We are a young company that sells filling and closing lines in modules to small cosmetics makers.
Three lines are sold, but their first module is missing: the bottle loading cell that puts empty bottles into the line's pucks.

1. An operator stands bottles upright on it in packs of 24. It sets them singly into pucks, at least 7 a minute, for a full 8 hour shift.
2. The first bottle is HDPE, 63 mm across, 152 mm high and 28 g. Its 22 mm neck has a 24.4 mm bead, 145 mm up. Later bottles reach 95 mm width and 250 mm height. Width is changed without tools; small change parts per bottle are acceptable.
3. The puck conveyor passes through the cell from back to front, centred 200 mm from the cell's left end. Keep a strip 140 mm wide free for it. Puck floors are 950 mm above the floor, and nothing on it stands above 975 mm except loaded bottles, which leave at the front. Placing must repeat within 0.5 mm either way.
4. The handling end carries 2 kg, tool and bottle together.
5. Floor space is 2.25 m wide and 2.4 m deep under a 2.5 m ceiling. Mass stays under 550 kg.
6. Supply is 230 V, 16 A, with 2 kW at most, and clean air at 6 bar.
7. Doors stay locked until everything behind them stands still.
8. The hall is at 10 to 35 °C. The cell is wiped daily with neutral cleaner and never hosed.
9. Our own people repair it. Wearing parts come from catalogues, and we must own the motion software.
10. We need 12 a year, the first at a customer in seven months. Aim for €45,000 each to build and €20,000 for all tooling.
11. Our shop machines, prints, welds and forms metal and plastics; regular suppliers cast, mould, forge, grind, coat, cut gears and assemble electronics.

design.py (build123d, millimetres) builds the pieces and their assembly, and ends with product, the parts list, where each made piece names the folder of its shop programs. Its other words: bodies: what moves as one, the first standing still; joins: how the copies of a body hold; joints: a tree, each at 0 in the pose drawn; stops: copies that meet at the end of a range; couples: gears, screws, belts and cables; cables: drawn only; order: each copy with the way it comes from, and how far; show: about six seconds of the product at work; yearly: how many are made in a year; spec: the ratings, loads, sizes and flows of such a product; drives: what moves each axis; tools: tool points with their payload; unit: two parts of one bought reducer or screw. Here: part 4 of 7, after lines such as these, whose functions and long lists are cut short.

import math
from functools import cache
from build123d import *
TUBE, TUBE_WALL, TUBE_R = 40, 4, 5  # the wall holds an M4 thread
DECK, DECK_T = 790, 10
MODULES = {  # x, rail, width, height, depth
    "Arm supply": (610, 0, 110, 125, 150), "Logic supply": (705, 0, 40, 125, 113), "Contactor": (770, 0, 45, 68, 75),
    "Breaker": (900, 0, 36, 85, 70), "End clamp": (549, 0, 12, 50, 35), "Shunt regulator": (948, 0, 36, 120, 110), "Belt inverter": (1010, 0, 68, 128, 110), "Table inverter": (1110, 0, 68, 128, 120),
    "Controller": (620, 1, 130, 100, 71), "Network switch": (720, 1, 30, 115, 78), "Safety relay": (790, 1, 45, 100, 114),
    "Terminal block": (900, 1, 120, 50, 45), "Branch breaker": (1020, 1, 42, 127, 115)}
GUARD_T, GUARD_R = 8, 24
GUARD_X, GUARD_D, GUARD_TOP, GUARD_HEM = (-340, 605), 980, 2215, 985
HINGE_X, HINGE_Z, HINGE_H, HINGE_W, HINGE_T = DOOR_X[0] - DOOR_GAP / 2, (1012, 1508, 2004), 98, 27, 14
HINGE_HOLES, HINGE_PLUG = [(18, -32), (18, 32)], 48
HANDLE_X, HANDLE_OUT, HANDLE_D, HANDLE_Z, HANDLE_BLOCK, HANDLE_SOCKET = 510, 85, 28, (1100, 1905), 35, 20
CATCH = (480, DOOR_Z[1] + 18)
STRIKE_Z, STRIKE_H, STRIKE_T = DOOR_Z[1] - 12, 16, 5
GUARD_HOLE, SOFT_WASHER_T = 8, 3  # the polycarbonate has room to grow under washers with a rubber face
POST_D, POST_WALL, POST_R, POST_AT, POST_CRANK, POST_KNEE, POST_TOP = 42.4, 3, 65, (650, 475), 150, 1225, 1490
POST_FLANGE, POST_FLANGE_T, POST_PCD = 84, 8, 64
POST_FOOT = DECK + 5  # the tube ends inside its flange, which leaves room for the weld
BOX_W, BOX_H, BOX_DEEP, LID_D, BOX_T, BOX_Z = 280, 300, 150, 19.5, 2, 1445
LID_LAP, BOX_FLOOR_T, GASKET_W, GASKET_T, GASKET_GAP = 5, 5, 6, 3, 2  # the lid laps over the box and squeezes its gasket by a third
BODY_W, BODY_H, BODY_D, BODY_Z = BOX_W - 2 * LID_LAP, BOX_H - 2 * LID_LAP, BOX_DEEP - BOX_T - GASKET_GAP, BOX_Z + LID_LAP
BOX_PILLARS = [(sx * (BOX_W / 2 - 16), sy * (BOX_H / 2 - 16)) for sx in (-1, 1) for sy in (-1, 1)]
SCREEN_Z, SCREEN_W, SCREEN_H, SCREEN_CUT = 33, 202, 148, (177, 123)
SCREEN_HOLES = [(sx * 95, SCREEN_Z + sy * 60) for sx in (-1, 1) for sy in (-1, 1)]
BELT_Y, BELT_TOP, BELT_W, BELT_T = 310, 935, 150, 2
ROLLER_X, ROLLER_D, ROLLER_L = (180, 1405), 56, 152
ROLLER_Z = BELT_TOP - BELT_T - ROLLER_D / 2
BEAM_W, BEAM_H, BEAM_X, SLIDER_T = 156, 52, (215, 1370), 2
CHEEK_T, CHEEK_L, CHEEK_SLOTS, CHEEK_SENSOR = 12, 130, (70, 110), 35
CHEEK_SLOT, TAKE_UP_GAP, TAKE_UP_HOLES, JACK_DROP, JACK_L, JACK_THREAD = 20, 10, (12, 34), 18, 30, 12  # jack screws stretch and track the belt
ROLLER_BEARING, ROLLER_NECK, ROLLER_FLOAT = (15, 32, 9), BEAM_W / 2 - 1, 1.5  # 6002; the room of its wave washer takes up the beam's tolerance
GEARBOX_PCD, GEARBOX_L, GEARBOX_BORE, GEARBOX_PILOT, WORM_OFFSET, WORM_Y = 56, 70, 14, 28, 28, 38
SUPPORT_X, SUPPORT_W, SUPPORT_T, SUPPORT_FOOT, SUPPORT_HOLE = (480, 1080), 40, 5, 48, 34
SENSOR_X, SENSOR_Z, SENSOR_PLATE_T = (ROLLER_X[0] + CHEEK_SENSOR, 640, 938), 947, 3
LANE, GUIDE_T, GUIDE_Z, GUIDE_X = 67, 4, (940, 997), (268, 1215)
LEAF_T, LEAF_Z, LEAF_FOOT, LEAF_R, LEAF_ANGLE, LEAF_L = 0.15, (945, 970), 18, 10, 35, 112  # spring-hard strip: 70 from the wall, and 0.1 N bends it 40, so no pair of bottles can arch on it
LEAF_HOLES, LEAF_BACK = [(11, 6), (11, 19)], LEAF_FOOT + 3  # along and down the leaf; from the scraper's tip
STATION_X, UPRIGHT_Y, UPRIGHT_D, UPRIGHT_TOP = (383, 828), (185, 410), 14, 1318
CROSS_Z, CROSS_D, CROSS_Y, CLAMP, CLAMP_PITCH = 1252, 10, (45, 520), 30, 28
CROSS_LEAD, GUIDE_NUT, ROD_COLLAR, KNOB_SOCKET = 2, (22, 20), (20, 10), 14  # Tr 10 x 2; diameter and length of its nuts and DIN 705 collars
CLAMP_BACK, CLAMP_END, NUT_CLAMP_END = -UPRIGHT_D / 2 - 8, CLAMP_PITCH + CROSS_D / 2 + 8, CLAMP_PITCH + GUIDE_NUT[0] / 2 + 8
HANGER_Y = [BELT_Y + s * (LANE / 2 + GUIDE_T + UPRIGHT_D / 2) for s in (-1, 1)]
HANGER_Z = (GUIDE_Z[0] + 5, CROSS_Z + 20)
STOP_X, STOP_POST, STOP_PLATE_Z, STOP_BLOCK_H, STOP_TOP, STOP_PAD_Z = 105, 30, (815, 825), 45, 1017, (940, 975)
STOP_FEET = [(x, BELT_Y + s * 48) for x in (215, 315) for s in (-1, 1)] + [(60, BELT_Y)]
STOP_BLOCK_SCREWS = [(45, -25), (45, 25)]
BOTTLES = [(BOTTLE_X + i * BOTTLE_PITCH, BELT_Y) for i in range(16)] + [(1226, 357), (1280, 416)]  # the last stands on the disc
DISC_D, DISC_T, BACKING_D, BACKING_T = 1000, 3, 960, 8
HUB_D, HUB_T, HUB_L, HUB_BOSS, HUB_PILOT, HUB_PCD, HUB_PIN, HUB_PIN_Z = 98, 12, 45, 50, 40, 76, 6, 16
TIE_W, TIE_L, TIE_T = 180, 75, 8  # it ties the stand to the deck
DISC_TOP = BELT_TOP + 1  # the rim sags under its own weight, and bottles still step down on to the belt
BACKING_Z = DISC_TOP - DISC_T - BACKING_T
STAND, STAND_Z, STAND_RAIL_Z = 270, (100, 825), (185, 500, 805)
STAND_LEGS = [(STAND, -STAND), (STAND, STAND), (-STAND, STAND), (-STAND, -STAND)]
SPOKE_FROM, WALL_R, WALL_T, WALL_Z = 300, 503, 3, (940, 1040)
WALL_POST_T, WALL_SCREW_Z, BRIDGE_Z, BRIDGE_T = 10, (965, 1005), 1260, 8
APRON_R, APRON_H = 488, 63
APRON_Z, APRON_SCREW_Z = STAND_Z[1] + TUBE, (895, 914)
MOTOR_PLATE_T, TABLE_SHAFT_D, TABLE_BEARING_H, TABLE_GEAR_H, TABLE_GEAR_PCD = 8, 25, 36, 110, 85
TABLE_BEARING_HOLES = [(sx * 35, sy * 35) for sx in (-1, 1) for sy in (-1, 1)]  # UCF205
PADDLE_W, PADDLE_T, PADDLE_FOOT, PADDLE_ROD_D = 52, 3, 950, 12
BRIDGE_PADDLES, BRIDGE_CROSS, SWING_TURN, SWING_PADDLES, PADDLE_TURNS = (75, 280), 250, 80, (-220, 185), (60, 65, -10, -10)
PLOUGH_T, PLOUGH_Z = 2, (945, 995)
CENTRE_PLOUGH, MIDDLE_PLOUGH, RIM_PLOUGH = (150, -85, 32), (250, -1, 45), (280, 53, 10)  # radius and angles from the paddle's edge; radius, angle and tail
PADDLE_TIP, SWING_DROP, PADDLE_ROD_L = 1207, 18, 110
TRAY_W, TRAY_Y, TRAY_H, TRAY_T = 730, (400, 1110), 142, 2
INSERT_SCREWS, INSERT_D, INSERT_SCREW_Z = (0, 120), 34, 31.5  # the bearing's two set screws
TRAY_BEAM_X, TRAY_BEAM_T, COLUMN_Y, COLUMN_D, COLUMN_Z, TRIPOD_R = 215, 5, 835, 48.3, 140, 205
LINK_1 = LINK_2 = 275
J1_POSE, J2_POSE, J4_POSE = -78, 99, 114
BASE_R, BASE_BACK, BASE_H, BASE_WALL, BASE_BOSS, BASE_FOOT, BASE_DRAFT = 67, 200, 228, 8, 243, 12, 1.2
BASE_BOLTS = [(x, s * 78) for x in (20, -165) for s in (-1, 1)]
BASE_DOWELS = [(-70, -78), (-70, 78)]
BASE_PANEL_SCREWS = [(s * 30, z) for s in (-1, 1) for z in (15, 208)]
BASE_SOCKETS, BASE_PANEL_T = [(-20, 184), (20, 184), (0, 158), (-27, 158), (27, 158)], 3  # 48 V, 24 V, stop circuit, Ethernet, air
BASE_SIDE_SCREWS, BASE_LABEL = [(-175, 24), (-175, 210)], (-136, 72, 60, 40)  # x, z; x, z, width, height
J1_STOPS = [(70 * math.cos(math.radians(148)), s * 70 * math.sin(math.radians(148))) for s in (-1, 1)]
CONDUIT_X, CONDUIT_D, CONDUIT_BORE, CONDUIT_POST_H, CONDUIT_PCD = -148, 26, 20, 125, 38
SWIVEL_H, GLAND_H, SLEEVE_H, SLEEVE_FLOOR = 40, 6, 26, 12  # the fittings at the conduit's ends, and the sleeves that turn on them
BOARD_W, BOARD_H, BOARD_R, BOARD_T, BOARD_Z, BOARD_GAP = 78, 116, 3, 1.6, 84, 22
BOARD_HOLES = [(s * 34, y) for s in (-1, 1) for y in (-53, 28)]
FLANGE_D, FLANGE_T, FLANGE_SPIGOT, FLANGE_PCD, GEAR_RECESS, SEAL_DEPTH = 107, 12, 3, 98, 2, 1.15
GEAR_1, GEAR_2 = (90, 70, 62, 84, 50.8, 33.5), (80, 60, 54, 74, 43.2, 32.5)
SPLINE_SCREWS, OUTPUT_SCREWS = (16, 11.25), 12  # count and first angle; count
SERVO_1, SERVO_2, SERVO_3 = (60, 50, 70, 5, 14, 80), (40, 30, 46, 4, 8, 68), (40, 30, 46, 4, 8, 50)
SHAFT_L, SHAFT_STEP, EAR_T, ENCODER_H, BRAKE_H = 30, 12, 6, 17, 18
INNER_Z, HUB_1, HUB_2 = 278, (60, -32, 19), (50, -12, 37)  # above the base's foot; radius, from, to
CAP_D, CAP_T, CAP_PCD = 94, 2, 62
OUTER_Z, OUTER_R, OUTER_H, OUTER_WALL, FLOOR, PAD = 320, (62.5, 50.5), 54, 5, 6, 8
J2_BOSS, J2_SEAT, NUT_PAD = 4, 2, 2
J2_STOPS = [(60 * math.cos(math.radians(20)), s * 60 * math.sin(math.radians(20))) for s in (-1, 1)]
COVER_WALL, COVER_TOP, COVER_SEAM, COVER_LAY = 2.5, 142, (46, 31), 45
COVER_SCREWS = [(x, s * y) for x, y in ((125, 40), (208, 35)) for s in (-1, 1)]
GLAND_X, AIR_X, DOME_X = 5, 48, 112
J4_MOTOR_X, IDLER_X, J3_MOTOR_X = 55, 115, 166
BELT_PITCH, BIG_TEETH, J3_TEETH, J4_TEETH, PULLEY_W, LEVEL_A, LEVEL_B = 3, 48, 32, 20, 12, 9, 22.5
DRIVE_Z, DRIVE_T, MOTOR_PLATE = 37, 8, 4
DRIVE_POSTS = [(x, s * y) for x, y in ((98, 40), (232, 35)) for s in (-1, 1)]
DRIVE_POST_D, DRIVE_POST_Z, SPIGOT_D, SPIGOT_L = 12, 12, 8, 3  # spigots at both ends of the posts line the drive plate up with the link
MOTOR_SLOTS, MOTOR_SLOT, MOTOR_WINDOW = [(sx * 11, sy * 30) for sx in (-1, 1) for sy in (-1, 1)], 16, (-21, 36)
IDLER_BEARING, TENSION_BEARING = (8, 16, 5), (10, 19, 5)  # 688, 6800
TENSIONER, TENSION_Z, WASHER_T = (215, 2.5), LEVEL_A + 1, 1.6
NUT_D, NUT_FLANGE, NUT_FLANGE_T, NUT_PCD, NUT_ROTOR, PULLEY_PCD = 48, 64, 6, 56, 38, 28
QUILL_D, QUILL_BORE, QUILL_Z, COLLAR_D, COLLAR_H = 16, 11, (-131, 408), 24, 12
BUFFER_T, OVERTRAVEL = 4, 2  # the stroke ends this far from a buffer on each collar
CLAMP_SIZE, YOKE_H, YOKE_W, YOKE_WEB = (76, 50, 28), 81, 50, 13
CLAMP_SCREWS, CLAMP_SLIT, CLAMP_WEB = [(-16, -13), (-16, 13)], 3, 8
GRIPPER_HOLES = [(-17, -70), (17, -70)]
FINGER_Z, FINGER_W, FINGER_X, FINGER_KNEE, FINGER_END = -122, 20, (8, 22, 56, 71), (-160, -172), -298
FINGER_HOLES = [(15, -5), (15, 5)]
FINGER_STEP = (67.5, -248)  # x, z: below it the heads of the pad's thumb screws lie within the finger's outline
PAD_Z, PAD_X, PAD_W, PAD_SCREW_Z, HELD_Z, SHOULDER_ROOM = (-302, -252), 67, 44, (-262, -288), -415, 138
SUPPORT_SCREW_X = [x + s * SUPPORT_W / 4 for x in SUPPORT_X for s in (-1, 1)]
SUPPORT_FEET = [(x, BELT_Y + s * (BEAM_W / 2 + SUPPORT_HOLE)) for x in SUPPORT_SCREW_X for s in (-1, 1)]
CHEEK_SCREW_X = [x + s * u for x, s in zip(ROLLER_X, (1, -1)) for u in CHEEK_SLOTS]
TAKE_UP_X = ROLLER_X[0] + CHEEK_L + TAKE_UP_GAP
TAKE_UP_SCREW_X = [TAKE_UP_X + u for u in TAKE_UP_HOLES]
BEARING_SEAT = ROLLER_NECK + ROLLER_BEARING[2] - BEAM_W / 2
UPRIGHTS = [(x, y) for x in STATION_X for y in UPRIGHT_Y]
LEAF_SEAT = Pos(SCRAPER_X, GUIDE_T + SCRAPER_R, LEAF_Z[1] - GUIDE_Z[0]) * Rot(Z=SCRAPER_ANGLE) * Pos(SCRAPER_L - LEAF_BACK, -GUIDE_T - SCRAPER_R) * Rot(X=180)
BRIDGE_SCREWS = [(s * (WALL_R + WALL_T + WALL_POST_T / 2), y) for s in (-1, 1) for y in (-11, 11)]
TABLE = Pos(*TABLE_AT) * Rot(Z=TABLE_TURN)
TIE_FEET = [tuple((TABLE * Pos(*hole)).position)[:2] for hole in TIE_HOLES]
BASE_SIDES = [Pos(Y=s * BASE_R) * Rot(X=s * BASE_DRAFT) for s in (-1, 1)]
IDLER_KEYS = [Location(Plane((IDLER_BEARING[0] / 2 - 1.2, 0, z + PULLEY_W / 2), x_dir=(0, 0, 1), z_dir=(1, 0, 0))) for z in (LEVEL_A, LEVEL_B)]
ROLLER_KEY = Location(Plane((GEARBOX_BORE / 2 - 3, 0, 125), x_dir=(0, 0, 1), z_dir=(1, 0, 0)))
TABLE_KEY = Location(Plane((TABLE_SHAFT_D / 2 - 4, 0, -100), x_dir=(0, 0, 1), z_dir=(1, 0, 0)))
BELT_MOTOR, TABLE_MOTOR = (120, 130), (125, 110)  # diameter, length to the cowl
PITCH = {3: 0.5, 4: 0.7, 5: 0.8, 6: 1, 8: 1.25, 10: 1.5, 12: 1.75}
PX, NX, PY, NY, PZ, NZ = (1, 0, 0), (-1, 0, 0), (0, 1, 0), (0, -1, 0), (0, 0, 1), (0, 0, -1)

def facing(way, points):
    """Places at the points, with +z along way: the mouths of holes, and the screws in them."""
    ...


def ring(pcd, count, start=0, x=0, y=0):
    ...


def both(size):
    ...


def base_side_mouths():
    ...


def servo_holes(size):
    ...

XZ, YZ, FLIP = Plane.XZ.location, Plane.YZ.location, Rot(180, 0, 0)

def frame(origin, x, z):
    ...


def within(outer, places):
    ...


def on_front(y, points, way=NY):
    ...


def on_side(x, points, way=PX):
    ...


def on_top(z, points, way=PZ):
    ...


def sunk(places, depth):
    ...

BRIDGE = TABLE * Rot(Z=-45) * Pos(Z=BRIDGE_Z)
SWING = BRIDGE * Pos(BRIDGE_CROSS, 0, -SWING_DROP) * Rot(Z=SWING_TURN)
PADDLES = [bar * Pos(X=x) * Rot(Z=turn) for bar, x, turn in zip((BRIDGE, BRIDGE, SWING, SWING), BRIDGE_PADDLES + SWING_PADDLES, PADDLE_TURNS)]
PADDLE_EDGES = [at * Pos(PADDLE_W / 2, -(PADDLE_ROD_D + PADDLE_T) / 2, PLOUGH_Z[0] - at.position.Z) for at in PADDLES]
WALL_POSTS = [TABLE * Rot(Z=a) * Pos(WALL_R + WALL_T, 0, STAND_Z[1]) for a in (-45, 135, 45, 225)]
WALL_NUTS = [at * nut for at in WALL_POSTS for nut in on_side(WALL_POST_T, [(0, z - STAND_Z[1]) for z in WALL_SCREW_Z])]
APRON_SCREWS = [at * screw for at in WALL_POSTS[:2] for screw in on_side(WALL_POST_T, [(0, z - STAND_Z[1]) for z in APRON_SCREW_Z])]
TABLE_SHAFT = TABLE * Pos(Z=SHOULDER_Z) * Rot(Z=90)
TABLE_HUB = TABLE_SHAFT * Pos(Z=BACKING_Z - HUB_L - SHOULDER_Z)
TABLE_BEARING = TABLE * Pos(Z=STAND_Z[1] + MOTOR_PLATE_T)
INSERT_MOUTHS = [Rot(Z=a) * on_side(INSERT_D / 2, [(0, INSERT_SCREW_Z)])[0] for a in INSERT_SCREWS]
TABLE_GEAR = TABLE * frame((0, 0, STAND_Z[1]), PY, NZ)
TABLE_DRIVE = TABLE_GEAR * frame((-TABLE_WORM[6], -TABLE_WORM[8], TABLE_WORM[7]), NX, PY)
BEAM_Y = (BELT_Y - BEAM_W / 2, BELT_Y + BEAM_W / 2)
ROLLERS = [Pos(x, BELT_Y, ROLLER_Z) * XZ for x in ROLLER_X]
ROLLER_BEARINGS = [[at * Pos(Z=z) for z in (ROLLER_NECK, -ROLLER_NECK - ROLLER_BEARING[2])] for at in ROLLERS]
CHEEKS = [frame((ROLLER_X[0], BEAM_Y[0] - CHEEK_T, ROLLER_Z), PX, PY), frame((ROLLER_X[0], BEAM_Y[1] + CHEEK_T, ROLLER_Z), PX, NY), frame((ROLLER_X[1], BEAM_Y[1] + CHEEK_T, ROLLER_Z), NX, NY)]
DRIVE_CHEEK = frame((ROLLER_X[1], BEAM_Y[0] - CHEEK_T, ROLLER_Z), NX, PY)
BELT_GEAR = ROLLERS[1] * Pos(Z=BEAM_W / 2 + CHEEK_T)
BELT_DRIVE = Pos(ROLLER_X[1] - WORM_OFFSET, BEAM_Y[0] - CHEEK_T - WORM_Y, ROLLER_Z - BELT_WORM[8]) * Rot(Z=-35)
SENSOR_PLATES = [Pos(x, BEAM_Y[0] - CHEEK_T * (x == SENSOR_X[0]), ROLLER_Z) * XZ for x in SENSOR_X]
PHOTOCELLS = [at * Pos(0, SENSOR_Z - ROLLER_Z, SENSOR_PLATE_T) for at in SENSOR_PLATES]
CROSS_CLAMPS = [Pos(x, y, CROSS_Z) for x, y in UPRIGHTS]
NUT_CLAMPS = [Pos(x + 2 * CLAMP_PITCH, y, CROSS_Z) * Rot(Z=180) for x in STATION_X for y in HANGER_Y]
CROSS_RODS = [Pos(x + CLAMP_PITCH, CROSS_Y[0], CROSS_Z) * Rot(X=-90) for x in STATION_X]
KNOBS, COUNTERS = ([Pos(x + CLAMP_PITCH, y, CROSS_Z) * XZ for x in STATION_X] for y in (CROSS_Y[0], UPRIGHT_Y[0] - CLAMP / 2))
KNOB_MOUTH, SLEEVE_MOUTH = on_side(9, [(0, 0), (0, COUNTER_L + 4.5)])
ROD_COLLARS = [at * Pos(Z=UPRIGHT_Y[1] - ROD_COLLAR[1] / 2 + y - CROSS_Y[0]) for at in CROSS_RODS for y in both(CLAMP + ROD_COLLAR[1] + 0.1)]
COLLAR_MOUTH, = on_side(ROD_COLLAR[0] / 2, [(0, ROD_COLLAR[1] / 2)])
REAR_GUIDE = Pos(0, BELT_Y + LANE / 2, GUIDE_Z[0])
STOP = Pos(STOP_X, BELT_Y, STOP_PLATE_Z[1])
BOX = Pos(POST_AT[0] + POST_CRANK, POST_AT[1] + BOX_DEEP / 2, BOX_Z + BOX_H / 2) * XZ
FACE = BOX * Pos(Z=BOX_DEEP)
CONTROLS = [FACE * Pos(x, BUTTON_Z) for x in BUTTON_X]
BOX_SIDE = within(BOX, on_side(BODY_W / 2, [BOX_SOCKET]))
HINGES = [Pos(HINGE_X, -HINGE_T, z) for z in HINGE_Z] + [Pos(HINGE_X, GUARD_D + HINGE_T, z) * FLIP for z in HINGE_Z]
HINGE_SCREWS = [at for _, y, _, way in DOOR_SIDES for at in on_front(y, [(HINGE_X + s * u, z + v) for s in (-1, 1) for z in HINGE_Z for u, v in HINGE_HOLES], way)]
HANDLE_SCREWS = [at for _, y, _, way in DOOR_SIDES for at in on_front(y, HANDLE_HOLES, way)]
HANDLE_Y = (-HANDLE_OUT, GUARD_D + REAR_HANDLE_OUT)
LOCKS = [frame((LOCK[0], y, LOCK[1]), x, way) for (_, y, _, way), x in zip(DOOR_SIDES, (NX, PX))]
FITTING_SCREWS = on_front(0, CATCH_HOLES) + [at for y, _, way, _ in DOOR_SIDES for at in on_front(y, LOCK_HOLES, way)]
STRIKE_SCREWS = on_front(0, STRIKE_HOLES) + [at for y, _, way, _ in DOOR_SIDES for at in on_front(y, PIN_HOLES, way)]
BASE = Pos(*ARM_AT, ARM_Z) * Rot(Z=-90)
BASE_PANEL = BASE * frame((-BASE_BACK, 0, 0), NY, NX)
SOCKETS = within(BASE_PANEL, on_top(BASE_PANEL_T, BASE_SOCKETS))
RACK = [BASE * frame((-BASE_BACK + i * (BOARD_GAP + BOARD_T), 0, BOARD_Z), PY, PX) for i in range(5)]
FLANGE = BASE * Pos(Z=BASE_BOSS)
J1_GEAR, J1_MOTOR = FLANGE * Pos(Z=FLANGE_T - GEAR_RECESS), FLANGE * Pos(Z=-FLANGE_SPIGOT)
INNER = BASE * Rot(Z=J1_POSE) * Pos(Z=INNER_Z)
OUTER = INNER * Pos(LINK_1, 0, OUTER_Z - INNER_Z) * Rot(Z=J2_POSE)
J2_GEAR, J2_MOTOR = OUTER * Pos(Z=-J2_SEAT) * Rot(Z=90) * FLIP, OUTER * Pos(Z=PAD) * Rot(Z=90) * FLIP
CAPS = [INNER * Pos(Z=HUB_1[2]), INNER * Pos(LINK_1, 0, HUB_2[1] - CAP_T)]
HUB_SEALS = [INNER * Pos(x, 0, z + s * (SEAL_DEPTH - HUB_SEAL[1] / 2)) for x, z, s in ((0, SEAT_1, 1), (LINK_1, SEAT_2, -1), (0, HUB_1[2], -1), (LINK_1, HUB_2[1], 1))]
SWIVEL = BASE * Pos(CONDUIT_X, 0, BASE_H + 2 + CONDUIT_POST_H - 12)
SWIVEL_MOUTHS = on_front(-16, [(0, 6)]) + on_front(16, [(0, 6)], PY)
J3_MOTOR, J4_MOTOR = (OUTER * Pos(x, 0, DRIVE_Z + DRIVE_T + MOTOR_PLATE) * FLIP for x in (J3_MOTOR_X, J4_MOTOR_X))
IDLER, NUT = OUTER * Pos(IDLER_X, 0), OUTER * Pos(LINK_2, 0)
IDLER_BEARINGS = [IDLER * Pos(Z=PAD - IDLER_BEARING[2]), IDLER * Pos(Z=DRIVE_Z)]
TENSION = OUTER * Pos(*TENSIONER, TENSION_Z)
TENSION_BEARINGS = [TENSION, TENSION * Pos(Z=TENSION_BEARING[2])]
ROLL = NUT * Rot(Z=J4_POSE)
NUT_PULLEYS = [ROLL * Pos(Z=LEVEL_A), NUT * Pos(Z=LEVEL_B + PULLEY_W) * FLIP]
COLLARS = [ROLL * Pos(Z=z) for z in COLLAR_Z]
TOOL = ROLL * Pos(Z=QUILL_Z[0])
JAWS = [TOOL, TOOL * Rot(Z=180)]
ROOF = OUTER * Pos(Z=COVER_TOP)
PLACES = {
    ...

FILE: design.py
    "Rear door": [Pos(Y=GUARD_D) * XZ],
    "Hinge post leaf": HINGES[1:3] + HINGES[4:],
    "Hinge switch leaf": HINGES[::3],
    "Hinge door leaf": HINGES,
    "Hinge washer": HINGE_SCREWS,
    "Hinge screw": sunk(HINGE_SCREWS, -SOFT_WASHER_T),
    "Handle block": [Pos(HANDLE_X, HANDLE_Y[0], z) * Rot(Y=a) for z, a in zip(HANDLE_Z, (0, 180))],
    "Rear handle block": [Pos(HANDLE_X, HANDLE_Y[1], z) * Rot(Z=180) * Rot(Y=a) for z, a in zip(HANDLE_Z, (0, 180))],
    "Handle tube": [Pos(HANDLE_X, y, HANDLE_Z[0] + HANDLE_BLOCK - HANDLE_SOCKET) for y in HANDLE_Y],
    "Handle washer": HANDLE_SCREWS,
    "Handle screw": sunk(HANDLE_SCREWS, -SOFT_WASHER_T),
    "Door catch": [frame((CATCH[0], GUARD_T, CATCH[1]), NX, PY)],
    "Door strike": [frame((CATCH[0], GUARD_T, STRIKE_Z), NX, PY)],
    "Guard lock": LOCKS,
    "Lock pin": LOCKS,
    "Strike washer": STRIKE_SCREWS,
    "Strike screw": sunk(STRIKE_SCREWS, -SOFT_WASHER_T),
    "Fitting washer": FITTING_SCREWS,
    "Fitting screw": sunk(FITTING_SCREWS, -SOFT_WASHER_T),
    # operator box
    "Box post": [Pos(*POST_AT, POST_FOOT)],
    "Post flange": [Pos(*POST_AT, DECK), Pos(POST_AT[0] + POST_CRANK, POST_AT[1], BODY_Z - POST_FLANGE_T)],
    "Post foot screw": on_top(DECK - DECK_T, ring(POST_PCD, 4, 45, *POST_AT), NZ),
    "Operator box": [BOX],
    "Box floor": [Pos(POST_AT[0] + POST_CRANK, POST_AT[1], BODY_Z)],
    "Box roof": [Pos(POST_AT[0] + POST_CRANK, POST_AT[1], BODY_Z + BODY_H - BOX_T)],
    "Box screw": on_top(BODY_Z + BOX_FLOOR_T, ring(POST_PCD, 4, 45, POST_AT[0] + POST_CRANK, POST_AT[1])),
    "Box pillar": [BOX * Pos(x, y, BOX_T) for x, y in BOX_PILLARS],
    "Operator lid": [FACE * Rot(Y=180)],
    "Lid gasket": [FACE * Pos(Z=-BOX_T - GASKET_T)],
    "Lid screw": within(BOX, on_top(0, BOX_PILLARS, NZ)) + within(FACE, on_top(0, BOX_PILLARS) + on_top(-BOX_T, SCREEN_HOLES, NZ)),
    "Touch panel": [FACE * Pos(Y=SCREEN_Z)],
    "Touch glass": [FACE * Pos(0, SCREEN_Z, 7)],
    "Legend plate": CONTROLS[:2],
    "Start button": [CONTROLS[0] * Pos(Z=1)],
    "Reset button": [CONTROLS[1] * Pos(Z=1)],
    "Key switch": CONTROLS[2:3],
    "Stop button": [CONTROLS[3] * Pos(Z=1)],
    "Stop label": CONTROLS[3:],
    "Service socket": BOX_SIDE,
    "Service socket nut": sunk(BOX_SIDE, BOX_T + 5),
    "Contact block": sunk(CONTROLS[2:], BOX_T),
    "Lit contact block": sunk(CONTROLS[:2], BOX_T),
    # conveyor
    "Beam": [Pos(0, BELT_Y, ROLLER_Z)],
    "Slider plate": [Pos(Z=ROLLER_Z + BEAM_H / 2)],
    "Transfer plate": [Pos(Z=BELT_TOP - SLIDER_T)],
    "Cheek": CHEEKS,
    "Drive cheek": [DRIVE_CHEEK],
    "Cheek screw": on_front(BEAM_Y[0] - CHEEK_T, [(x, ROLLER_Z) for x in CHEEK_SCREW_X]) + on_front(BEAM_Y[1] + CHEEK_T, [(x, ROLLER_Z) for x in CHEEK_SCREW_X], PY),
    "Take up": [Pos(TAKE_UP_X, y, ROLLER_Z) * XZ for y in (BEAM_Y[0], BEAM_Y[1] + CHEEK_T)],
    "Take up screw": on_front(BEAM_Y[0] - CHEEK_T, [(x, ROLLER_Z) for x in TAKE_UP_SCREW_X]) + on_front(BEAM_Y[1] + CHEEK_T, [(x, ROLLER_Z) for x in TAKE_UP_SCREW_X], PY),
    "Jack screw": on_side(ROLLER_X[0] + CHEEK_L + JACK_L, [(BELT_Y + y, ROLLER_Z - JACK_DROP) for y in both(BEAM_W + CHEEK_T)]),
    "Tail roller": ROLLERS[:1],
    "Drive roller": ROLLERS[1:],
    "Roller bearing inner": ROLLER_BEARINGS[0] + ROLLER_BEARINGS[1],
    "Roller bearing outer": ROLLER_BEARINGS[0] + ROLLER_BEARINGS[1],
    "Roller wave washer": sunk(CHEEKS, BEARING_SEAT + ROLLER_FLOAT - CHEEK_T),
    "Roller key": [ROLLERS[1] * ROLLER_KEY],
    "Belt": [Pos(sum(ROLLER_X) / 2, BELT_Y, ROLLER_Z)],
    "Belt gearbox": [BELT_GEAR],
    "Belt worm wheel": [BELT_GEAR],
    "Belt motor": [BELT_DRIVE],
    "Belt motor rotor": [BELT_DRIVE],
    "Belt motor cowl": [BELT_DRIVE * Pos(Z=-BELT_MOTOR[1])],
    "Gearbox screw": within(BELT_GEAR, on_top(GEARBOX_L - 2, ring(GEARBOX_PCD, 4, 45))),
    "Support": [Pos(x, y, DECK) * Rot(Z=a) for x in SUPPORT_X for y, a in zip(BEAM_Y, (-90, 90))],
    "Support screw": on_front(BEAM_Y[0] - SUPPORT_T, [(x, ROLLER_Z) for x in SUPPORT_SCREW_X]) + on_front(BEAM_Y[1] + SUPPORT_T, [(x, ROLLER_Z) for x in SUPPORT_SCREW_X], PY),
    "Support foot screw": on_top(DECK + SUPPORT_T, SUPPORT_FEET),
    "Sensor plate": SENSOR_PLATES,
    "Sensor plate screw": sunk(SENSOR_PLATES, -SENSOR_PLATE_T),
    "Photocell": PHOTOCELLS,
    "Photocell nut": sunk(PHOTOCELLS, SENSOR_PLATE_T + 4),
    "Upright": [Pos(x, y, DECK) for x, y in UPRIGHTS],
    "Upright screw": on_top(DECK - DECK_T, UPRIGHTS, NZ),
    "Cross clamp": CROSS_CLAMPS,
    "Nut clamp": NUT_CLAMPS,
    "Clamp screw": [at * on_side(CLAMP_BACK, [(0, 0)], NX)[0] for at in CROSS_CLAMPS] + [at * screw for at in NUT_CLAMPS for screw in on_side(CLAMP_BACK, [(0, 0)], NX) + on_side(NUT_CLAMP_END, [(0, 0)])],
    "Cross rod": CROSS_RODS,
    "Guide nut": [at * Pos(Z=y - GUIDE_NUT[1] / 2 - CROSS_Y[0]) for at in CROSS_RODS for y in HANGER_Y],
    "Rod collar": ROD_COLLARS,
    "Rod collar screw": [at * COLLAR_MOUTH for at in ROD_COLLARS],
    "Rod knob": KNOBS,
    "Position counter": COUNTERS,
    "Counter sleeve": COUNTERS,
    "Rod set screw": [at for knob, counter in zip(KNOBS, COUNTERS) for at in (knob * KNOB_MOUTH, counter * SLEEVE_MOUTH)],
    "Hanger": [Pos(x + 2 * CLAMP_PITCH, y, HANGER_Z[0]) for x in STATION_X for y in HANGER_Y],
    "Front guide": [Pos(Y=BELT_Y - LANE / 2) * XZ],
    "Rear guide": [REAR_GUIDE],
    "Scraper leaf": [REAR_GUIDE * LEAF_SEAT],
    "Leaf screw": within(REAR_GUIDE * LEAF_SEAT, on_front(LEAF_T, LEAF_HOLES, PY)),
    "Stop plate": [Pos(Z=STOP_PLATE_Z[0])],
    "Stop spacer": [Pos(x, y, DECK) for x, y in STOP_FEET],
    "Stop foot screw": on_top(STOP_PLATE_Z[1], STOP_FEET),
    "Stop block": [STOP],
    "Stop block screw": within(STOP, on_top(STOP_PLATE_Z[0] - STOP_PLATE_Z[1], STOP_BLOCK_SCREWS, NZ)),
    "Stop post": [STOP * Pos(Z=STOP_BLOCK_H)],
    "Stop post screw": within(STOP, on_top(20, [(0, 0)], NZ)),
    "Stop pad": [Pos(STOP_X + STOP_POST / 2, BELT_Y, STOP_PAD_Z[0])],
    "Stop pad screw": on_side(STOP_X - STOP_POST / 2, [(BELT_Y + y, sum(STOP_PAD_Z) / 2) for y in both(16)], NX),
    "Bottle": [Pos(x, y, BELT_TOP) for x, y in BOTTLES[:-1]] + [Pos(*BOTTLES[-1], DISC_TOP), TOOL * Pos(Z=HELD_Z)],
    # rotary table
    "Stand leg": [TABLE * Pos(x, y, STAND_Z[0]) for x, y in STAND_LEGS],

    "Stand rail": [TABLE * Rot(Z=90 * i) * Pos(STAND, 0, z) * XZ for z in STAND_RAIL_Z[::2] for i in range(4)] + [TABLE * Pos(0, STAND, STAND_RAIL_Z[1]) * YZ],
    "Spoke": [TABLE * Rot(Z=90 * i - 45) * Pos(Z=STAND_Z[1] + TUBE / 2) * YZ for i in range(4)],
    "Motor bed": [TABLE * Pos(Z=STAND_Z[1])],
    "Apron": [TABLE * Rot(Z=a) * Pos(Z=APRON_Z) for a in (0, 180)],
    "Bridge post": WALL_POSTS[:2],
    "Wall post": WALL_POSTS[2:],
    "Apron spacer": sunk(APRON_SCREWS, WALL_POST_T + WALL_R - APRON_R),
    "Apron screw": APRON_SCREWS,
    "Table tie": [TABLE * Pos(Z=DECK)],
    "Tie screw": on_top(DECK + TIE_T, TIE_FEET),
    "Table gearbox": [TABLE_GEAR],
    "Table worm wheel": [TABLE_GEAR],
    "Table motor": [TABLE_DRIVE],
    "Table motor rotor": [TABLE_DRIVE],
    "Table motor cowl": [TABLE_DRIVE * Pos(Z=-TABLE_MOTOR[1])],
    "Table gearbox screw": within(TABLE, on_top(STAND_Z[1] + MOTOR_PLATE_T, ring(TABLE_GEAR_PCD, 4))),
    "Table bearing": [TABLE_BEARING],
    "Table bearing insert": [TABLE_BEARING],
    "Insert screw": within(TABLE_BEARING, sunk(INSERT_MOUTHS, (INSERT_D - TABLE_SHAFT_D) / 2 - 6)),
    "Table bearing screw": within(TABLE_BEARING, on_top(13, TABLE_BEARING_HOLES)),
    "Table shaft": [TABLE_SHAFT],
    "Table key": [TABLE_SHAFT * TABLE_KEY],
    "Table hub": [TABLE_HUB],
    "Hub pin": within(TABLE_HUB, on_side(-HUB_BOSS / 2, [(0, HUB_PIN_Z)])),
    "Disc backing": [TABLE * Pos(Z=BACKING_Z)],
    "Disc": [TABLE * Pos(Z=DISC_TOP - DISC_T)],
    "Disc screw": within(TABLE, on_top(DISC_TOP, ring(HUB_PCD, 4, 45))),
    "Right wall": [TABLE * Pos(Z=WALL_Z[0])],
    "Left wall": [TABLE * Pos(Z=WALL_Z[0])],
    "Wall screw": [at * FLIP for at in sunk(WALL_NUTS, WALL_POST_T + WALL_T + 0.05)],
    "Wall nut": WALL_NUTS,
    "Bridge": [BRIDGE],
    "Bridge screw": within(BRIDGE, on_top(BRIDGE_T, BRIDGE_SCREWS)),
    "Swing bar": [SWING],
    "Swing spacer": [SWING * Pos(Z=BRIDGE_T)],
    "Swing screw": [BRIDGE * Pos(BRIDGE_CROSS, 0, BRIDGE_T)],
    "Paddle rod": PADDLES,
    "Paddle": [at * Pos(0, -PADDLE_ROD_D / 2, PADDLE_TIP - BRIDGE_Z) * XZ for at in PADDLES],
    "Centre plough": [PADDLE_EDGES[0] * Pos(X=-CENTRE_PLOUGH[0])],
    "Middle plough": [PADDLE_EDGES[3] * Pos(X=-MIDDLE_PLOUGH[0])],
    "Rim plough": [PADDLE_EDGES[2] * frame((0, -PADDLE_T / 2 - PLOUGH_T, PLOUGH_Z[1] - PLOUGH_Z[0]), NX, NZ)],
    "Paddle screw": sunk(PADDLES, -BRIDGE_T),
    "Tray beam": [TABLE * Pos(X=s * TRAY_BEAM_X - TRAY_BEAM_T / 2) * YZ for s in (-1, 1)],
    "Tray brace": [TABLE * Pos(Y=COLUMN_Y - COLUMN_D / 2) * XZ],
    "Tray column": [TABLE * Pos(0, COLUMN_Y, COLUMN_Z)],
    "Tripod": [TABLE * Pos(Y=COLUMN_Y)],
    "Tray": [TABLE * Pos(0, sum(TRAY_Y) / 2, DISC_TOP - TRAY_T)],
    # arm: base and shoulder
    "Arm base": [BASE],
    "Base dowel": within(BASE, on_top(-12, BASE_DOWELS)),
    "Base screw": within(BASE, on_top(BASE_FOOT, BASE_BOLTS)),
    "Shoulder stop": within(BASE, on_top(BASE_BOSS, J1_STOPS)),
    "Base side screw": within(BASE, base_side_mouths()),
    "Base label": [BASE * BASE_SIDES[1] * frame((BASE_LABEL[0], 0, BASE_LABEL[1]), NX, PY)],
    "Base panel": [BASE_PANEL],
    "Base panel screw": within(BASE_PANEL, on_top(BASE_PANEL_T, BASE_PANEL_SCREWS)),
    "Power socket": SOCKETS[:1],
    "Power socket nut": within(BASE_PANEL, on_top(-5, BASE_SOCKETS[:1])),
    "Base socket": SOCKETS[1:3],
    "Network socket": SOCKETS[3:4],
    "Air inlet": SOCKETS[4:],
    "Socket nut": within(BASE_PANEL, on_top(-4, BASE_SOCKETS[1:])),
    "Board standoff": [at * Pos(x, y) for at in RACK for x, y in BOARD_HOLES],
    "Control board": [RACK[0] * Pos(Z=BOARD_GAP)],
    "Amplifier board": [at * Pos(Z=BOARD_GAP) for at in RACK[1:]],
    "Board screw": within(RACK[-1], on_top(BOARD_GAP + BOARD_T, BOARD_HOLES)),
    "Conduit post": [BASE * Pos(CONDUIT_X, 0, BASE_H + 2)],
    "Conduit post screw": within(BASE, on_top(BASE_H + 7, ring(CONDUIT_PCD, 3, 0, CONDUIT_X))),
    "Conduit swivel": [SWIVEL],
    "Swivel sleeve": [SWIVEL * Pos(Z=SWIVEL_H)],
    "Swivel screw": within(SWIVEL, SWIVEL_MOUTHS),
    "Motor flange": [FLANGE],
    "Motor flange screw": within(FLANGE, on_top(FLANGE_T, ring(FLANGE_PCD, 6))),
    "J1 seal": [J1_GEAR * Pos(Z=0.75 - SEAL_DEPTH)],
    "J1 circular spline": [J1_GEAR],
    "J1 flexspline": [J1_GEAR * Rot(Z=J1_POSE)],
    "J1 wave generator": [J1_GEAR],
    "J1 spline screw": within(J1_MOTOR, on_top(3.5, ring(GEAR_1[2], *SPLINE_SCREWS), NZ)),
    "J1 motor": [J1_MOTOR],
    "J1 rotor": [J1_MOTOR],
    "J1 encoder": [J1_MOTOR * Pos(Z=-SERVO_1[5])],
    "J1 motor screw": within(J1_MOTOR, on_top(-EAR_T, servo_holes(SERVO_1), NZ)),
    "J1 shaft washer": [J1_MOTOR * Pos(Z=SHAFT_L + 0.5)],
    "J1 shaft screw": [J1_MOTOR * Pos(Z=SHAFT_L + 2.5)],
    # arm: inner link and elbow
    "Inner link": [INNER],
    "J1 output screw": within(INNER, on_top(HUB_1[2] - 3.5, ring(GEAR_1[3], OUTPUT_SCREWS))),
    "J2 output screw": within(INNER, on_top(HUB_2[1] + 7, ring(GEAR_2[3], OUTPUT_SCREWS, 0, LINK_1), NZ)),
    "Hub seal": HUB_SEALS,
    "Joint cap": CAPS,
    "Joint cap screw": within(CAPS[0], on_top(CAP_T, ring(CAP_PCD, 4, 22.5))) + within(CAPS[1], on_top(0, ring(CAP_PCD, 4, 22.5), NZ)),
    "J2 seal": [J2_GEAR * Pos(Z=0.75 - SEAL_DEPTH)],
    "J2 circular spline": [J2_GEAR],
    "J2 flexspline": [J2_GEAR * Rot(Z=J2_POSE)],
    "J2 wave generator": [J2_GEAR],
    "J2 spline screw": within(OUTER, on_top(PAD - 3.5, ring(GEAR_2[2], *SPLINE_SCREWS))),
    "J2 motor": [J2_MOTOR],
    "J2 rotor": [J2_MOTOR],
    "J2 encoder": [J2_MOTOR * Pos(Z=-SERVO_2[5])],
    "J2 motor screw": within(J2_MOTOR, on_top(-EAR_T, servo_holes(SERVO_2), NZ)),
    "J2 shaft washer": [J2_MOTOR * Pos(Z=SHAFT_L + 0.5)],
    "J2 shaft screw": [J2_MOTOR * Pos(Z=SHAFT_L + 2)],
    # arm: outer link and quill
    "Outer link": [OUTER],
    "Elbow stop": within(OUTER, on_top(0, J2_STOPS, NZ)),
    "Spline nut housing": [NUT],
    "Spline nut": [ROLL],
    "Spline nut screw": within(NUT, on_top(-NUT_PAD - NUT_FLANGE_T, ring(NUT_PCD, 6, 30), NZ)),
    "Screw nut housing": [NUT],
    "Screw nut": [NUT],
    "Quill": [TOOL],
    "Screw nut screw": within(NUT, on_top(DRIVE_Z + DRIVE_T + NUT_FLANGE_T, ring(NUT_PCD, 6, 30))),
    "Nut pulley": NUT_PULLEYS,
    "Nut pulley screw": [at * screw for at in NUT_PULLEYS for screw in on_top(PULLEY_W - 6, ring(PULLEY_PCD, 4))],
    "Idler shaft": [IDLER * Rot(Z=180)],
    "Idler key": within(IDLER * Rot(Z=180), IDLER_KEYS),
    "Idler bearing inner": IDLER_BEARINGS,
    "Idler bearing outer": IDLER_BEARINGS,
    "Idler wave washer": [IDLER * Pos(Z=DRIVE_Z + IDLER_BEARING[2])],
    "Small idler pulley": [IDLER * Pos(Z=LEVEL_A)],
    "Large idler pulley": [IDLER * Pos(Z=LEVEL_B)],
    "Drive post": [OUTER * Pos(x, y, DRIVE_POST_Z) for x, y in DRIVE_POSTS],
    "Drive plate": [OUTER * Pos(Z=DRIVE_Z)],
    "Drive plate screw": within(OUTER, on_top(DRIVE_Z + DRIVE_T, DRIVE_POSTS)),
    "Tension post": [TENSION],
    "Tension bearing inner": TENSION_BEARINGS,
    "Tension bearing outer": TENSION_BEARINGS,
    "Roller washer": [TENSION * FLIP],
    "Roller screw": [TENSION * FLIP * Pos(Z=1)],
    "Tension washer": [OUTER * Pos(*TENSIONER, DRIVE_Z + DRIVE_T)],
    "Tension screw": [OUTER * Pos(*TENSIONER, DRIVE_Z + DRIVE_T + WASHER_T)],
    "Motor plate": [OUTER * Pos(x, 0, DRIVE_Z + DRIVE_T) for x in (J3_MOTOR_X, J4_MOTOR_X)],
    "Motor plate screw": [at * screw for at in (J3_MOTOR, J4_MOTOR) for screw in on_top(0, MOTOR_SLOTS, NZ)],
    "J3 motor": [J3_MOTOR],
    "J3 rotor": [J3_MOTOR],
    "J3 brake": [J3_MOTOR * Pos(Z=-SERVO_3[5])],
    "J3 encoder": [J3_MOTOR * Pos(Z=-SERVO_3[5] - BRAKE_H)],
    "J4 motor": [J4_MOTOR],
    "J4 rotor": [J4_MOTOR],
    "J4 encoder": [J4_MOTOR * Pos(Z=-SERVO_3[5])],
    "Quill motor screw": [at * screw for at in (J3_MOTOR, J4_MOTOR) for screw in on_top(-EAR_T, servo_holes(SERVO_3), NZ)],
    "J3 pulley": [OUTER * Pos(J3_MOTOR_X, 0, LEVEL_B)],
    "J4 pulley": [OUTER * Pos(J4_MOTOR_X, 0, LEVEL_B)],
    "Pulley set screw": within(OUTER, facing(PX, [(x + 8, 0, LEVEL_B + PULLEY_W + 4) for x in (J3_MOTOR_X, J4_MOTOR_X)] + [(IDLER_X + 8, 0, z + PULLEY_W / 2) for z in (LEVEL_A, LEVEL_B)])),
    "J3 belt": [OUTER * Pos(Z=LEVEL_B)],
    "J4 first belt": [OUTER * Pos(Z=LEVEL_B)],
    "J4 second belt": [OUTER * Pos(Z=LEVEL_A)],
    "Outer cover": [OUTER * Rot(Z=-COVER_LAY)],
    "Cover screw": within(OUTER, on_top(DRIVE_Z + DRIVE_T + 4, COVER_SCREWS)),
    "Conduit gland": [ROOF * Pos(X=GLAND_X)],
    "Gland sleeve": [ROOF * Pos(GLAND_X, 0, GLAND_H)],
    "Conduit gland nut": [ROOF * Pos(GLAND_X, 0, -COVER_WALL - 5)],
    "Air fitting": [ROOF * Pos(X=AIR_X)],
    "Air fitting nut": [ROOF * Pos(AIR_X, 0, -COVER_WALL - 4)],
    "Status dome": [ROOF * Pos(X=DOME_X)],
    "Status dome nut": [ROOF * Pos(DOME_X, 0, -COVER_WALL - 5)],
    "Stop collar": COLLARS,
    "Collar screw": [at * Rot(Z=a) * on_side(COLLAR_D / 2, [(0, COLLAR_H / 2)])[0] for at in COLLARS for a in (0, 180)],
    "Quill buffer": [COLLARS[0] * Pos(Z=COLLAR_H), COLLARS[1] * Pos(Z=-BUFFER_T)],
    "Quill fitting": [ROLL * Pos(Z=QUILL_Z[1])],
    # tool
    "Tool clamp": [TOOL],
    "Tool clamp screw": within(TOOL, on_front(12 - CLAMP_SIZE[1] / 2, [(20, CLAMP_SIZE[2] / 2)])),
    "Tool yoke": [TOOL],
    "Yoke screw": within(TOOL, on_top(CLAMP_SIZE[2] - 6, CLAMP_SCREWS)),
    "Gripper body": [TOOL],
    "Gripper jaw": JAWS,
    "Gripper screw": within(TOOL, on_front(-YOKE_W / 2, GRIPPER_HOLES) + on_front(YOKE_W / 2, GRIPPER_HOLES, PY)),
    "Finger": [at * XZ for at in JAWS],
    "Finger screw": [at * screw for at in JAWS for screw in on_top(FINGER_KNEE[1] + 20, FINGER_HOLES, NZ)],
    "Jaw pad": JAWS,
    "Jaw pad screw": [at * screw for at in JAWS for screw in on_side(FINGER_STEP[0], [(0, z) for z in PAD_SCREW_Z])],
}


# ================================================================ what is bought
def male(d, pitch, z0, z1):
    return [{"male": True, "d": d, "pitch": pitch, "from": [0, 0, z0], "to": [0, 0, z1]}]


def female(d, pitch, z0, z1):
    return [{"male": False, "d": d, "pitch": pitch, "from": [0, 0, z0], "to": [0, 0, z1]}]


def tapped(d, mouths, depth):
    return [{"male": False, "d": d, "pitch": PITCH[d], "from": list(at.position), "to": list((at * Pos(Z=-depth)).position)} for at in mouths]


def bought(name, finish, grams, threads=(), **more):
    return {"bought": name, "finish": finish, "grams": grams, **({"threads": threads} if threads else {}), **more}


def made(folder, material, finish):
    return {"folder": folder, "material": material, "finish": finish}


STAINLESS, ALUMINIUM, POLYCARBONATE, BLUE, RED = "stainless steel 304", "aluminium 6061-T6", "PC", "clear #10ccf4", "#8c1414 anodised aluminium"
BARREL, BARREL_SEAT = male(22, 1, 0, -16), female(22, 1, 0, -18)
HINGE, TOUCH = "stainless guard hinge 98 x 54, the lowest with safety contacts", "touch panel 7 inch, 24 V 7 W"
HINGE_THREADS = [tapped(6, on_front(HINGE_T, [(s * u, v) for u, v in HINGE_HOLES], PY), 10) for s in (-1, 1)]
BELT_UNIT = "worm gearbox 30 to 1, hollow shaft 14, with IEC 56 motor 230 V 90 W 1340 rpm"
TABLE_UNIT = "worm gearbox 100 to 1, hollow shaft 25, with IEC 63 motor 230 V 180 W 1350 rpm"
J1_UNIT = "strain wave reducer, hat unit 20 with crossed roller bearing, 50 to 1, 25 N m"
J2_UNIT = "strain wave reducer, hat unit 17 with crossed roller bearing, 50 to 1, 16 N m"
ENCODER = "multi-turn absolute encoder that counts without power"
J1_SERVO = f"servo motor 48 V 400 W 1.27 N m 10 A, flange 60, with {ENCODER}"
J2_SERVO = f"servo motor 48 V 150 W 0.48 N m 4 A, flange 40, with {ENCODER}"
J3_SERVO = f"servo motor 48 V 100 W 0.32 N m 4.3 A, to 6000 rpm, flange 40, with spring brake 24 V and {ENCODER}"
J4_SERVO = f"servo motor 48 V 100 W 0.32 N m 4.3 A, to 6000 rpm, flange 40, with {ENCODER}"
SCREW_UNIT = "ball screw 16 x 16, hollow and splined, with a rotary nut in angular bearings"
SPLINE_UNIT = "rotary ball spline nut 16 in angular bearings"
LANE_UNIT = "stainless lead screw Tr 10 x 2, half right-hand and half left-hand, with two round bronze nuts 22 x 20"
COUNTER = "position indicator for shaft 10, which counts 4 mm a turn"
SWIVEL_UNIT = "rotary fitting with ball race for conduit 26, socket 24"
GLAND_UNIT = "rotary fitting with ball race for conduit 26, thread M25 x 1.5"
GRIPPER = "parallel gripper with air cylinder, bore 25, stroke 14, T-slot guides for 15 N m, opened by its spring, 6 bar"
BRUSHED, POLISHED = "#8a95ab stainless steel", "#62666e stainless steel"


# ================================================================ names of copies, joins and steps of assembly
def copies(*names):
    """"Foot" gives every copy, "Foot-2" one and "Foot-2..5" a run of them."""
    out = []
    for name in names:
        piece, _, run = name.partition("-")
        first, _, last = run.partition("..")
        out += [f"{piece}-{i}" for i in range(int(first or 1), int(last or first or len(PLACES[piece])) + 1)]
    return out


def place(copy):
    piece, _, number = copy.rpartition("-")
    return PLACES[piece][int(number) - 1]


def spot(at, point=(0, 0, 0)):
    return [round(v, 3) for v in (at * Pos(*point)).position]


def heading(at, way):
    return [round(v, 6) + 0 for v in (at * Pos(*way)).position - at.position]


def joined(how, first, second):
    """Copy by copy; a single copy is joined to each of the others."""
    a, b = copies(first), copies(second)
    return [[a[i % len(a)], b[i % len(b)], how] for i in range(max(len(a), len(b)))]


def welded_between(rails, legs):
    """Each rail to the two legs at its ends."""
    apart = lambda a, b: math.dist(spot(place(a))[:2], spot(place(b))[:2])
    return [[r, leg, "weld"] for r in copies(*rails) for leg in sorted(copies(*legs), key=lambda c: apart(r, c))[:2]]


def put(way, travel, *names):
    return [{"put": [n for name in names for n in ([name] if name[0] == "@" else copies(name))], "from": list(way), "travel": travel}]


def along(way, travel, *names):
    """Each copy comes from its own direction way; those that come from the same side share a step."""
    sides = {}
    for copy in copies(*names):
        sides.setdefault(tuple(heading(place(copy), way)), []).append(copy)
    return [step for side, alike in sides.items() for step in put(side, travel, *alike)]


def screwed(*names, travel=60):
    return [step for name in names for step in along(PZ, travel, name)]


def first(*names):
    return [{"put": copies(*names)}]


def aside(name, *steps):
    return {"group": name, "steps": [s for run in steps for s in run]}


def group(name, way, travel, *steps):
    return [aside(name, *steps)] + put(way, travel, "@" + name)


def wound(name):  # the belts are endless: each is laid slack round its shafts before they are shut in
    return [{"put": copies(name), "in_place": "wound"}]


def belt_motor(i, axis, *parts):
    """The motor's pulley is lowered through the open window into the slack belt, and the motor is then drawn back in its slots."""
    drive = aside(f"{axis} drive", first(*[f"{axis} {part}" for part in parts]), put(NZ, 50, f"Motor plate-{i}"), screwed(f"Quill motor screw-{2 * i - 1}..{2 * i}", travel=100),
                  put(NZ, 40, f"{axis} pulley"), screwed(f"Pulley set screw-{i}"))
    return [drive, {"put": [f"@{axis} drive"], "path": [heading(OUTER, (5, 0, 0)), [0, 0, 60]]}, *screwed(f"Motor plate screw-{4 * i - 3}..{4 * i}")]


def hung(i, door, blocks, way):
    """A door gets its handle, pin, strike and hinges, and is screwed to its wall."""
    pair, on_wall, on_door, small = f"{2 * i - 1}..{2 * i}", f"{12 * i - 11}..{12 * i - 6}", f"{12 * i - 5}..{12 * i}", "1..4" if i == 1 else "5..6"
    handle = group(f"handle {i}", way, 50, first(f"{blocks}-1"), put(PZ, 50, f"Handle tube-{i}"), put(PZ, 50, f"{blocks}-2"))
    return group(door.lower(), way, 100, first(door), handle,
                 screwed(f"Handle washer-{pair}", f"Handle screw-{pair}", f"Lock pin-{i}", *["Door strike"] * (i == 1), f"Strike washer-{small}", f"Strike screw-{small}"),
                 put(way, 50, f"Hinge post leaf-{pair}", f"Hinge switch leaf-{i}", f"Hinge door leaf-{3 * i - 2}..{3 * i}"),
                 screwed(f"Hinge washer-{on_door}", f"Hinge screw-{on_door}")) + screwed(f"Hinge washer-{on_wall}", f"Hinge screw-{on_wall}")


JOINS = [
    # TIG welds
    *welded_between(["Long rail", "Bay rail", "Cross rail", "Wing rail"], ["Cabinet leg", "Tower post"]), *welded_between(["Stand rail"], ["Stand leg"]),
    *[[f"Tube end-{i + 1}", leg, "weld"] for i, leg in enumerate(copies("Cabinet leg-1", "Cabinet leg-3..4", "Tower post-1", "Tower post-3..4", "Tower post", "Stand leg"))],
    *joined("weld", "Floor sheet", "Long rail-1"), *joined("weld", "Floor sheet", "Long rail-3"), *joined("weld", "Floor sheet", "Bay rail-5"),
    *joined("weld", "Post flange", "Box post"), *joined("weld", "Transfer plate", "Slider plate"), *joined("weld", "Box floor", "Operator box"), *joined("weld", "Box roof", "Operator box"),
    *joined("weld", "Isolator plate", "Long rail-2"), *joined("weld", "Earth weld stud-1", "Isolator plate"), *joined("weld", "Front panel", "Earth weld stud-2"),
    *[[f"Hanger-{i + 1}", guide, "weld"] for i, guide in enumerate(2 * ["Front guide-1", "Rear guide-1"])],
    *joined("weld", "Spoke", "Stand leg"), *joined("weld", "Motor bed", "Stand rail-5"), *joined("weld", "Motor bed", "Stand rail-7"),
    *joined("weld", "Apron-1", "Spoke-2..3"), *joined("weld", "Apron-2", "Spoke-1"), *joined("weld", "Apron-2", "Spoke-4"),
    *[[post, f"Spoke-{i}", "weld"] for post, i in zip(copies("Bridge post", "Wall post"), (1, 3, 2, 4))],
    *joined("weld", "Tray beam", "Stand rail-6"), *joined("weld", "Tray beam", "Tray brace"), *joined("weld", "Tray column", "Tray brace"), *joined("weld", "Tray beam", "Tray"),
    *joined("weld", "Table tie", "Stand rail-8"), *joined("weld", "Paddle", "Paddle rod"), *joined("weld", "Earth weld stud-3", "Stand rail-5"),
    *joined("weld", "Centre plough", "Paddle-1"), *joined("weld", "Middle plough", "Paddle-4"), *joined("weld", "Rim plough", "Paddle-3"),
    # clear two-part polyurethane adhesive on the guard; adhesive tape under the plates, the disc and the gasket; adhesive at the handles, the buffers and the grommets
    *[[f"Guard {a}-1", f"Guard {b}-1", "glue"] for a, b in (("front", "corner"), ("corner", "right"), ("front", "left"), ("back", "right"), ("back", "left"),
                                                          ("roof", "front"), ("roof", "corner"), ("roof", "right"), ("roof", "back"), ("roof", "left"))],
    *joined("glue", "Rating plate", "Right panel"), *joined("glue", "Slider plate", "Beam"), *joined("glue", "Handle tube-1", "Handle block"), *joined("glue", "Handle tube-2", "Rear handle block"),
    *joined("glue", "Base label", "Arm base"), *joined("glue", "Disc", "Disc backing"), *joined("glue", "Lid gasket", "Operator lid"), *joined("glue", "Quill buffer", "Stop collar"),
    *joined("glue", "Deck grommet", "Deck"), *joined("glue", "Arm grommet", "Arm plate"),
    *joined("press", "Roller bearing inner-1..2", "Tail roller"), *joined("press", "Roller bearing inner-3..4", "Drive roller"),
    *joined("press", "Roller bearing outer-3", "Drive cheek"), *joined("press", "Hub pin", "Table shaft"), *joined("press", "Hub pin", "Table hub"), *joined("press", "Quill fitting", "Quill"),
    *joined("press", "Idler bearing inner", "Idler shaft"), *joined("press", "Idler bearing outer-1", "Outer link"),
    *joined("press", "Tension bearing inner", "Tension post"),
    *joined("press", "Base dowel", "Arm plate"),
    *joined("clamp", "Tool clamp", "Quill"), *joined("clamp", "Tripod", "Tray column"), *joined("rests", "Bottle-1", "Belt"), *joined("rests", "Bottle-19", "Jaw pad-2"), *joined("glue", "Touch glass", "Touch panel"),
    *[[device, f"Top hat rail-{size[1] + 1}", "clamp" if name == "End clamp" else "snap"] for name, size in MODULES.items() for device in copies(name)],
]

QUEUE, UNDER_RODS = range(2, len(BOTTLES) + 1), {4: -1, 5: 1, 11: -1, 12: 1}  # the bottles that stand loose between the guides; those under the adjusters, and their free side
TABLE_Y, BASE_BACKWARD = heading(TABLE, PY), heading(BASE, NX)
# Every screw in the arm, the tool and the drives takes medium threadlocker, but for the jaw pads' thumb screws, which are drawn tight by hand. None goes on the guard, which it would craze:
# there the screws have a nylon patch or a lock nut, and are drawn to 1.5 N m (M6), which is 5 MPa under the washer.
ORDER = [
    # frame
    *first("Cabinet leg-1"), *put(PX, 100, "Bay rail-1..2"), *put(PY, 100, "Cross rail-1..2"), *put(PX, 100, "Cabinet leg-2"), *put(PY, 100, "Tower post-1"),
    *put(PY, 100, "Cross rail-3..4"), *put(PY, 100, "Bay rail-3..4"), *put(PX, 100, "Tower post-2"), *put(PX, 100, "Long rail"), *put(PX, 100, "Cabinet leg-3..4"), *put(PX, 100, "Cross rail-5..6"),
    *put(PY, 100, "Wing rail"), *put(PY, 100, "Tower post-3..4"), *put(PY, 100, "Bay rail-5..6"), *put(NZ, 50, "Floor sheet"), *put(NZ, 50, "Tube end-1..6"), *put(PZ, 50, "Tube end-7..10"),
    *group("feet", NZ, 60, first("Foot-1..6"), put(PZ, 60, "Foot nut-1..6")), *screwed("Guard stay", "Stay screw"),
    *put(PY, 50, "Isolator plate"), *screwed("Earth weld stud-1", "Earth lug-2", "Earth nut-2"), *put(PY, 60, "Isolator"), *screwed("Isolator screw"),
    # switchgear, deck and panels
    aside("switchgear", first("Gear plate"), screwed("Top hat rail", "Top hat screw", "Earth stud", "Earth lug-1", "Earth nut-1"), put(NX, 250, "End clamp-2"),
          put(NY, 100, *[name for name in MODULES if name != "End clamp"]), put(NX, 100, "End clamp-1")),
    {"put": ["@switchgear"], "path": [[0, -30, 0], [0, 0, 750]]},
    {"put": copies("Gear plate screw-1", "Gear plate screw-3"), "path": [[0, -250, 0], [0, 0, 750]]}, {"put": copies("Gear plate screw-2", "Gear plate screw-4"), "path": [[0, -40, 0], [0, 0, 100]]},
    *group("deck", PZ, 700, first("Deck"), put(PZ, 100, "Upright"), screwed("Upright screw"),
           group("post", PZ, 100, first("Box post"), put(NZ, 50, "Post flange-1"), put(PZ, 100, "Post flange-2")), screwed("Post foot screw", "Deck gland", "Air cock knob"),
           put(NZ, 40, "Gland nut-9..10", "Air cock", "Deck grommet")), *screwed("Deck screw", travel=70),
    *[{"put": [nut], "path": [[0, 0, -30], [500 * v for v in way]]} for nut, way in zip(copies("Deck nut"), (NY, PY, NY, PY, NX, NX, PX))],
    *group("tower front", NY, 100, first("Tower front"), put(PY, 30, "Camera"), screwed("Camera screw")), *put(PX, 60, "Tower side"),
    *put(NX, 60, "Left panel"), *put(PX, 60, "Right panel"), *put(PY, 400, "Rear panel"),
    *group("tower back", PY, 120, first("Tower back"), screwed("Air regulator", "Gripper valve", "Air unit screw", "Cable gland-5..8"), along(NZ, 15, "Gland nut-5..8")),
    *screwed("Cable gland-1..4", travel=20), *along(NZ, 15, "Gland nut-1..4"),
    *group("front", NY, 150, first("Front panel"), screwed("Earth weld stud-2", "Earth lug-3", "Earth nut-3", "Isolator knob", "Isolator nut")), *screwed("Panel screw", travel=60), *screwed("Rating plate"),
    *put(PZ, 100, "Arm plate"), *screwed("Arm plate screw", "Arm grommet"),
    # conveyor
    *put(PZ, 60, "Stop spacer"),
    *group("stop", PZ, 300, first("Stop block"), put(PZ, 50, "Stop post"), screwed("Stop post screw"), put(NZ, 50, "Stop plate"), screwed("Stop block screw")), *screwed("Stop foot screw"),
    *group("conveyor", PZ, 700, first("Beam"), group("slider", PZ, 50, first("Slider plate"), put(PZ, 30, "Transfer plate")),
           group("tail", NX, 250, first("Tail roller"), put(NY, 30, "Roller bearing inner-1", "Roller bearing outer-1"), put(PY, 30, "Roller bearing inner-2", "Roller bearing outer-2"),
                 along(NZ, 30, "Roller wave washer-1..2"), along(NZ, 30, "Cheek-1..2")),
           group("head", PX, 250, first("Drive roller"), put(NY, 100, "Roller bearing inner-3", "Roller bearing outer-3"), put(PY, 30, "Roller bearing inner-4", "Roller bearing outer-4"),
                 along(NZ, 30, "Roller wave washer-3"), along(NZ, 30, "Cheek-3"), put(NY, 100, "Drive cheek"), screwed("Roller key")),
           wound("Belt"), put(NY, 30, "Take up-1"), put(PY, 30, "Take up-2"), screwed("Take up screw", "Jack screw", "Cheek screw"), along(PX, 60, "Support"), screwed("Support screw"),
           put(NY, 120, "Belt gearbox", "Belt worm wheel", "Belt motor", "Belt motor rotor", "Belt motor cowl"), screwed("Gearbox screw", travel=100),
           group("sensors", NY, 60, first("Sensor plate"), screwed("Photocell"), put(PY, 30, "Photocell nut")), screwed("Sensor plate screw")),
    *screwed("Support foot screw"), *put(PZ, 150, "Stop pad"), *screwed("Stop pad screw"),
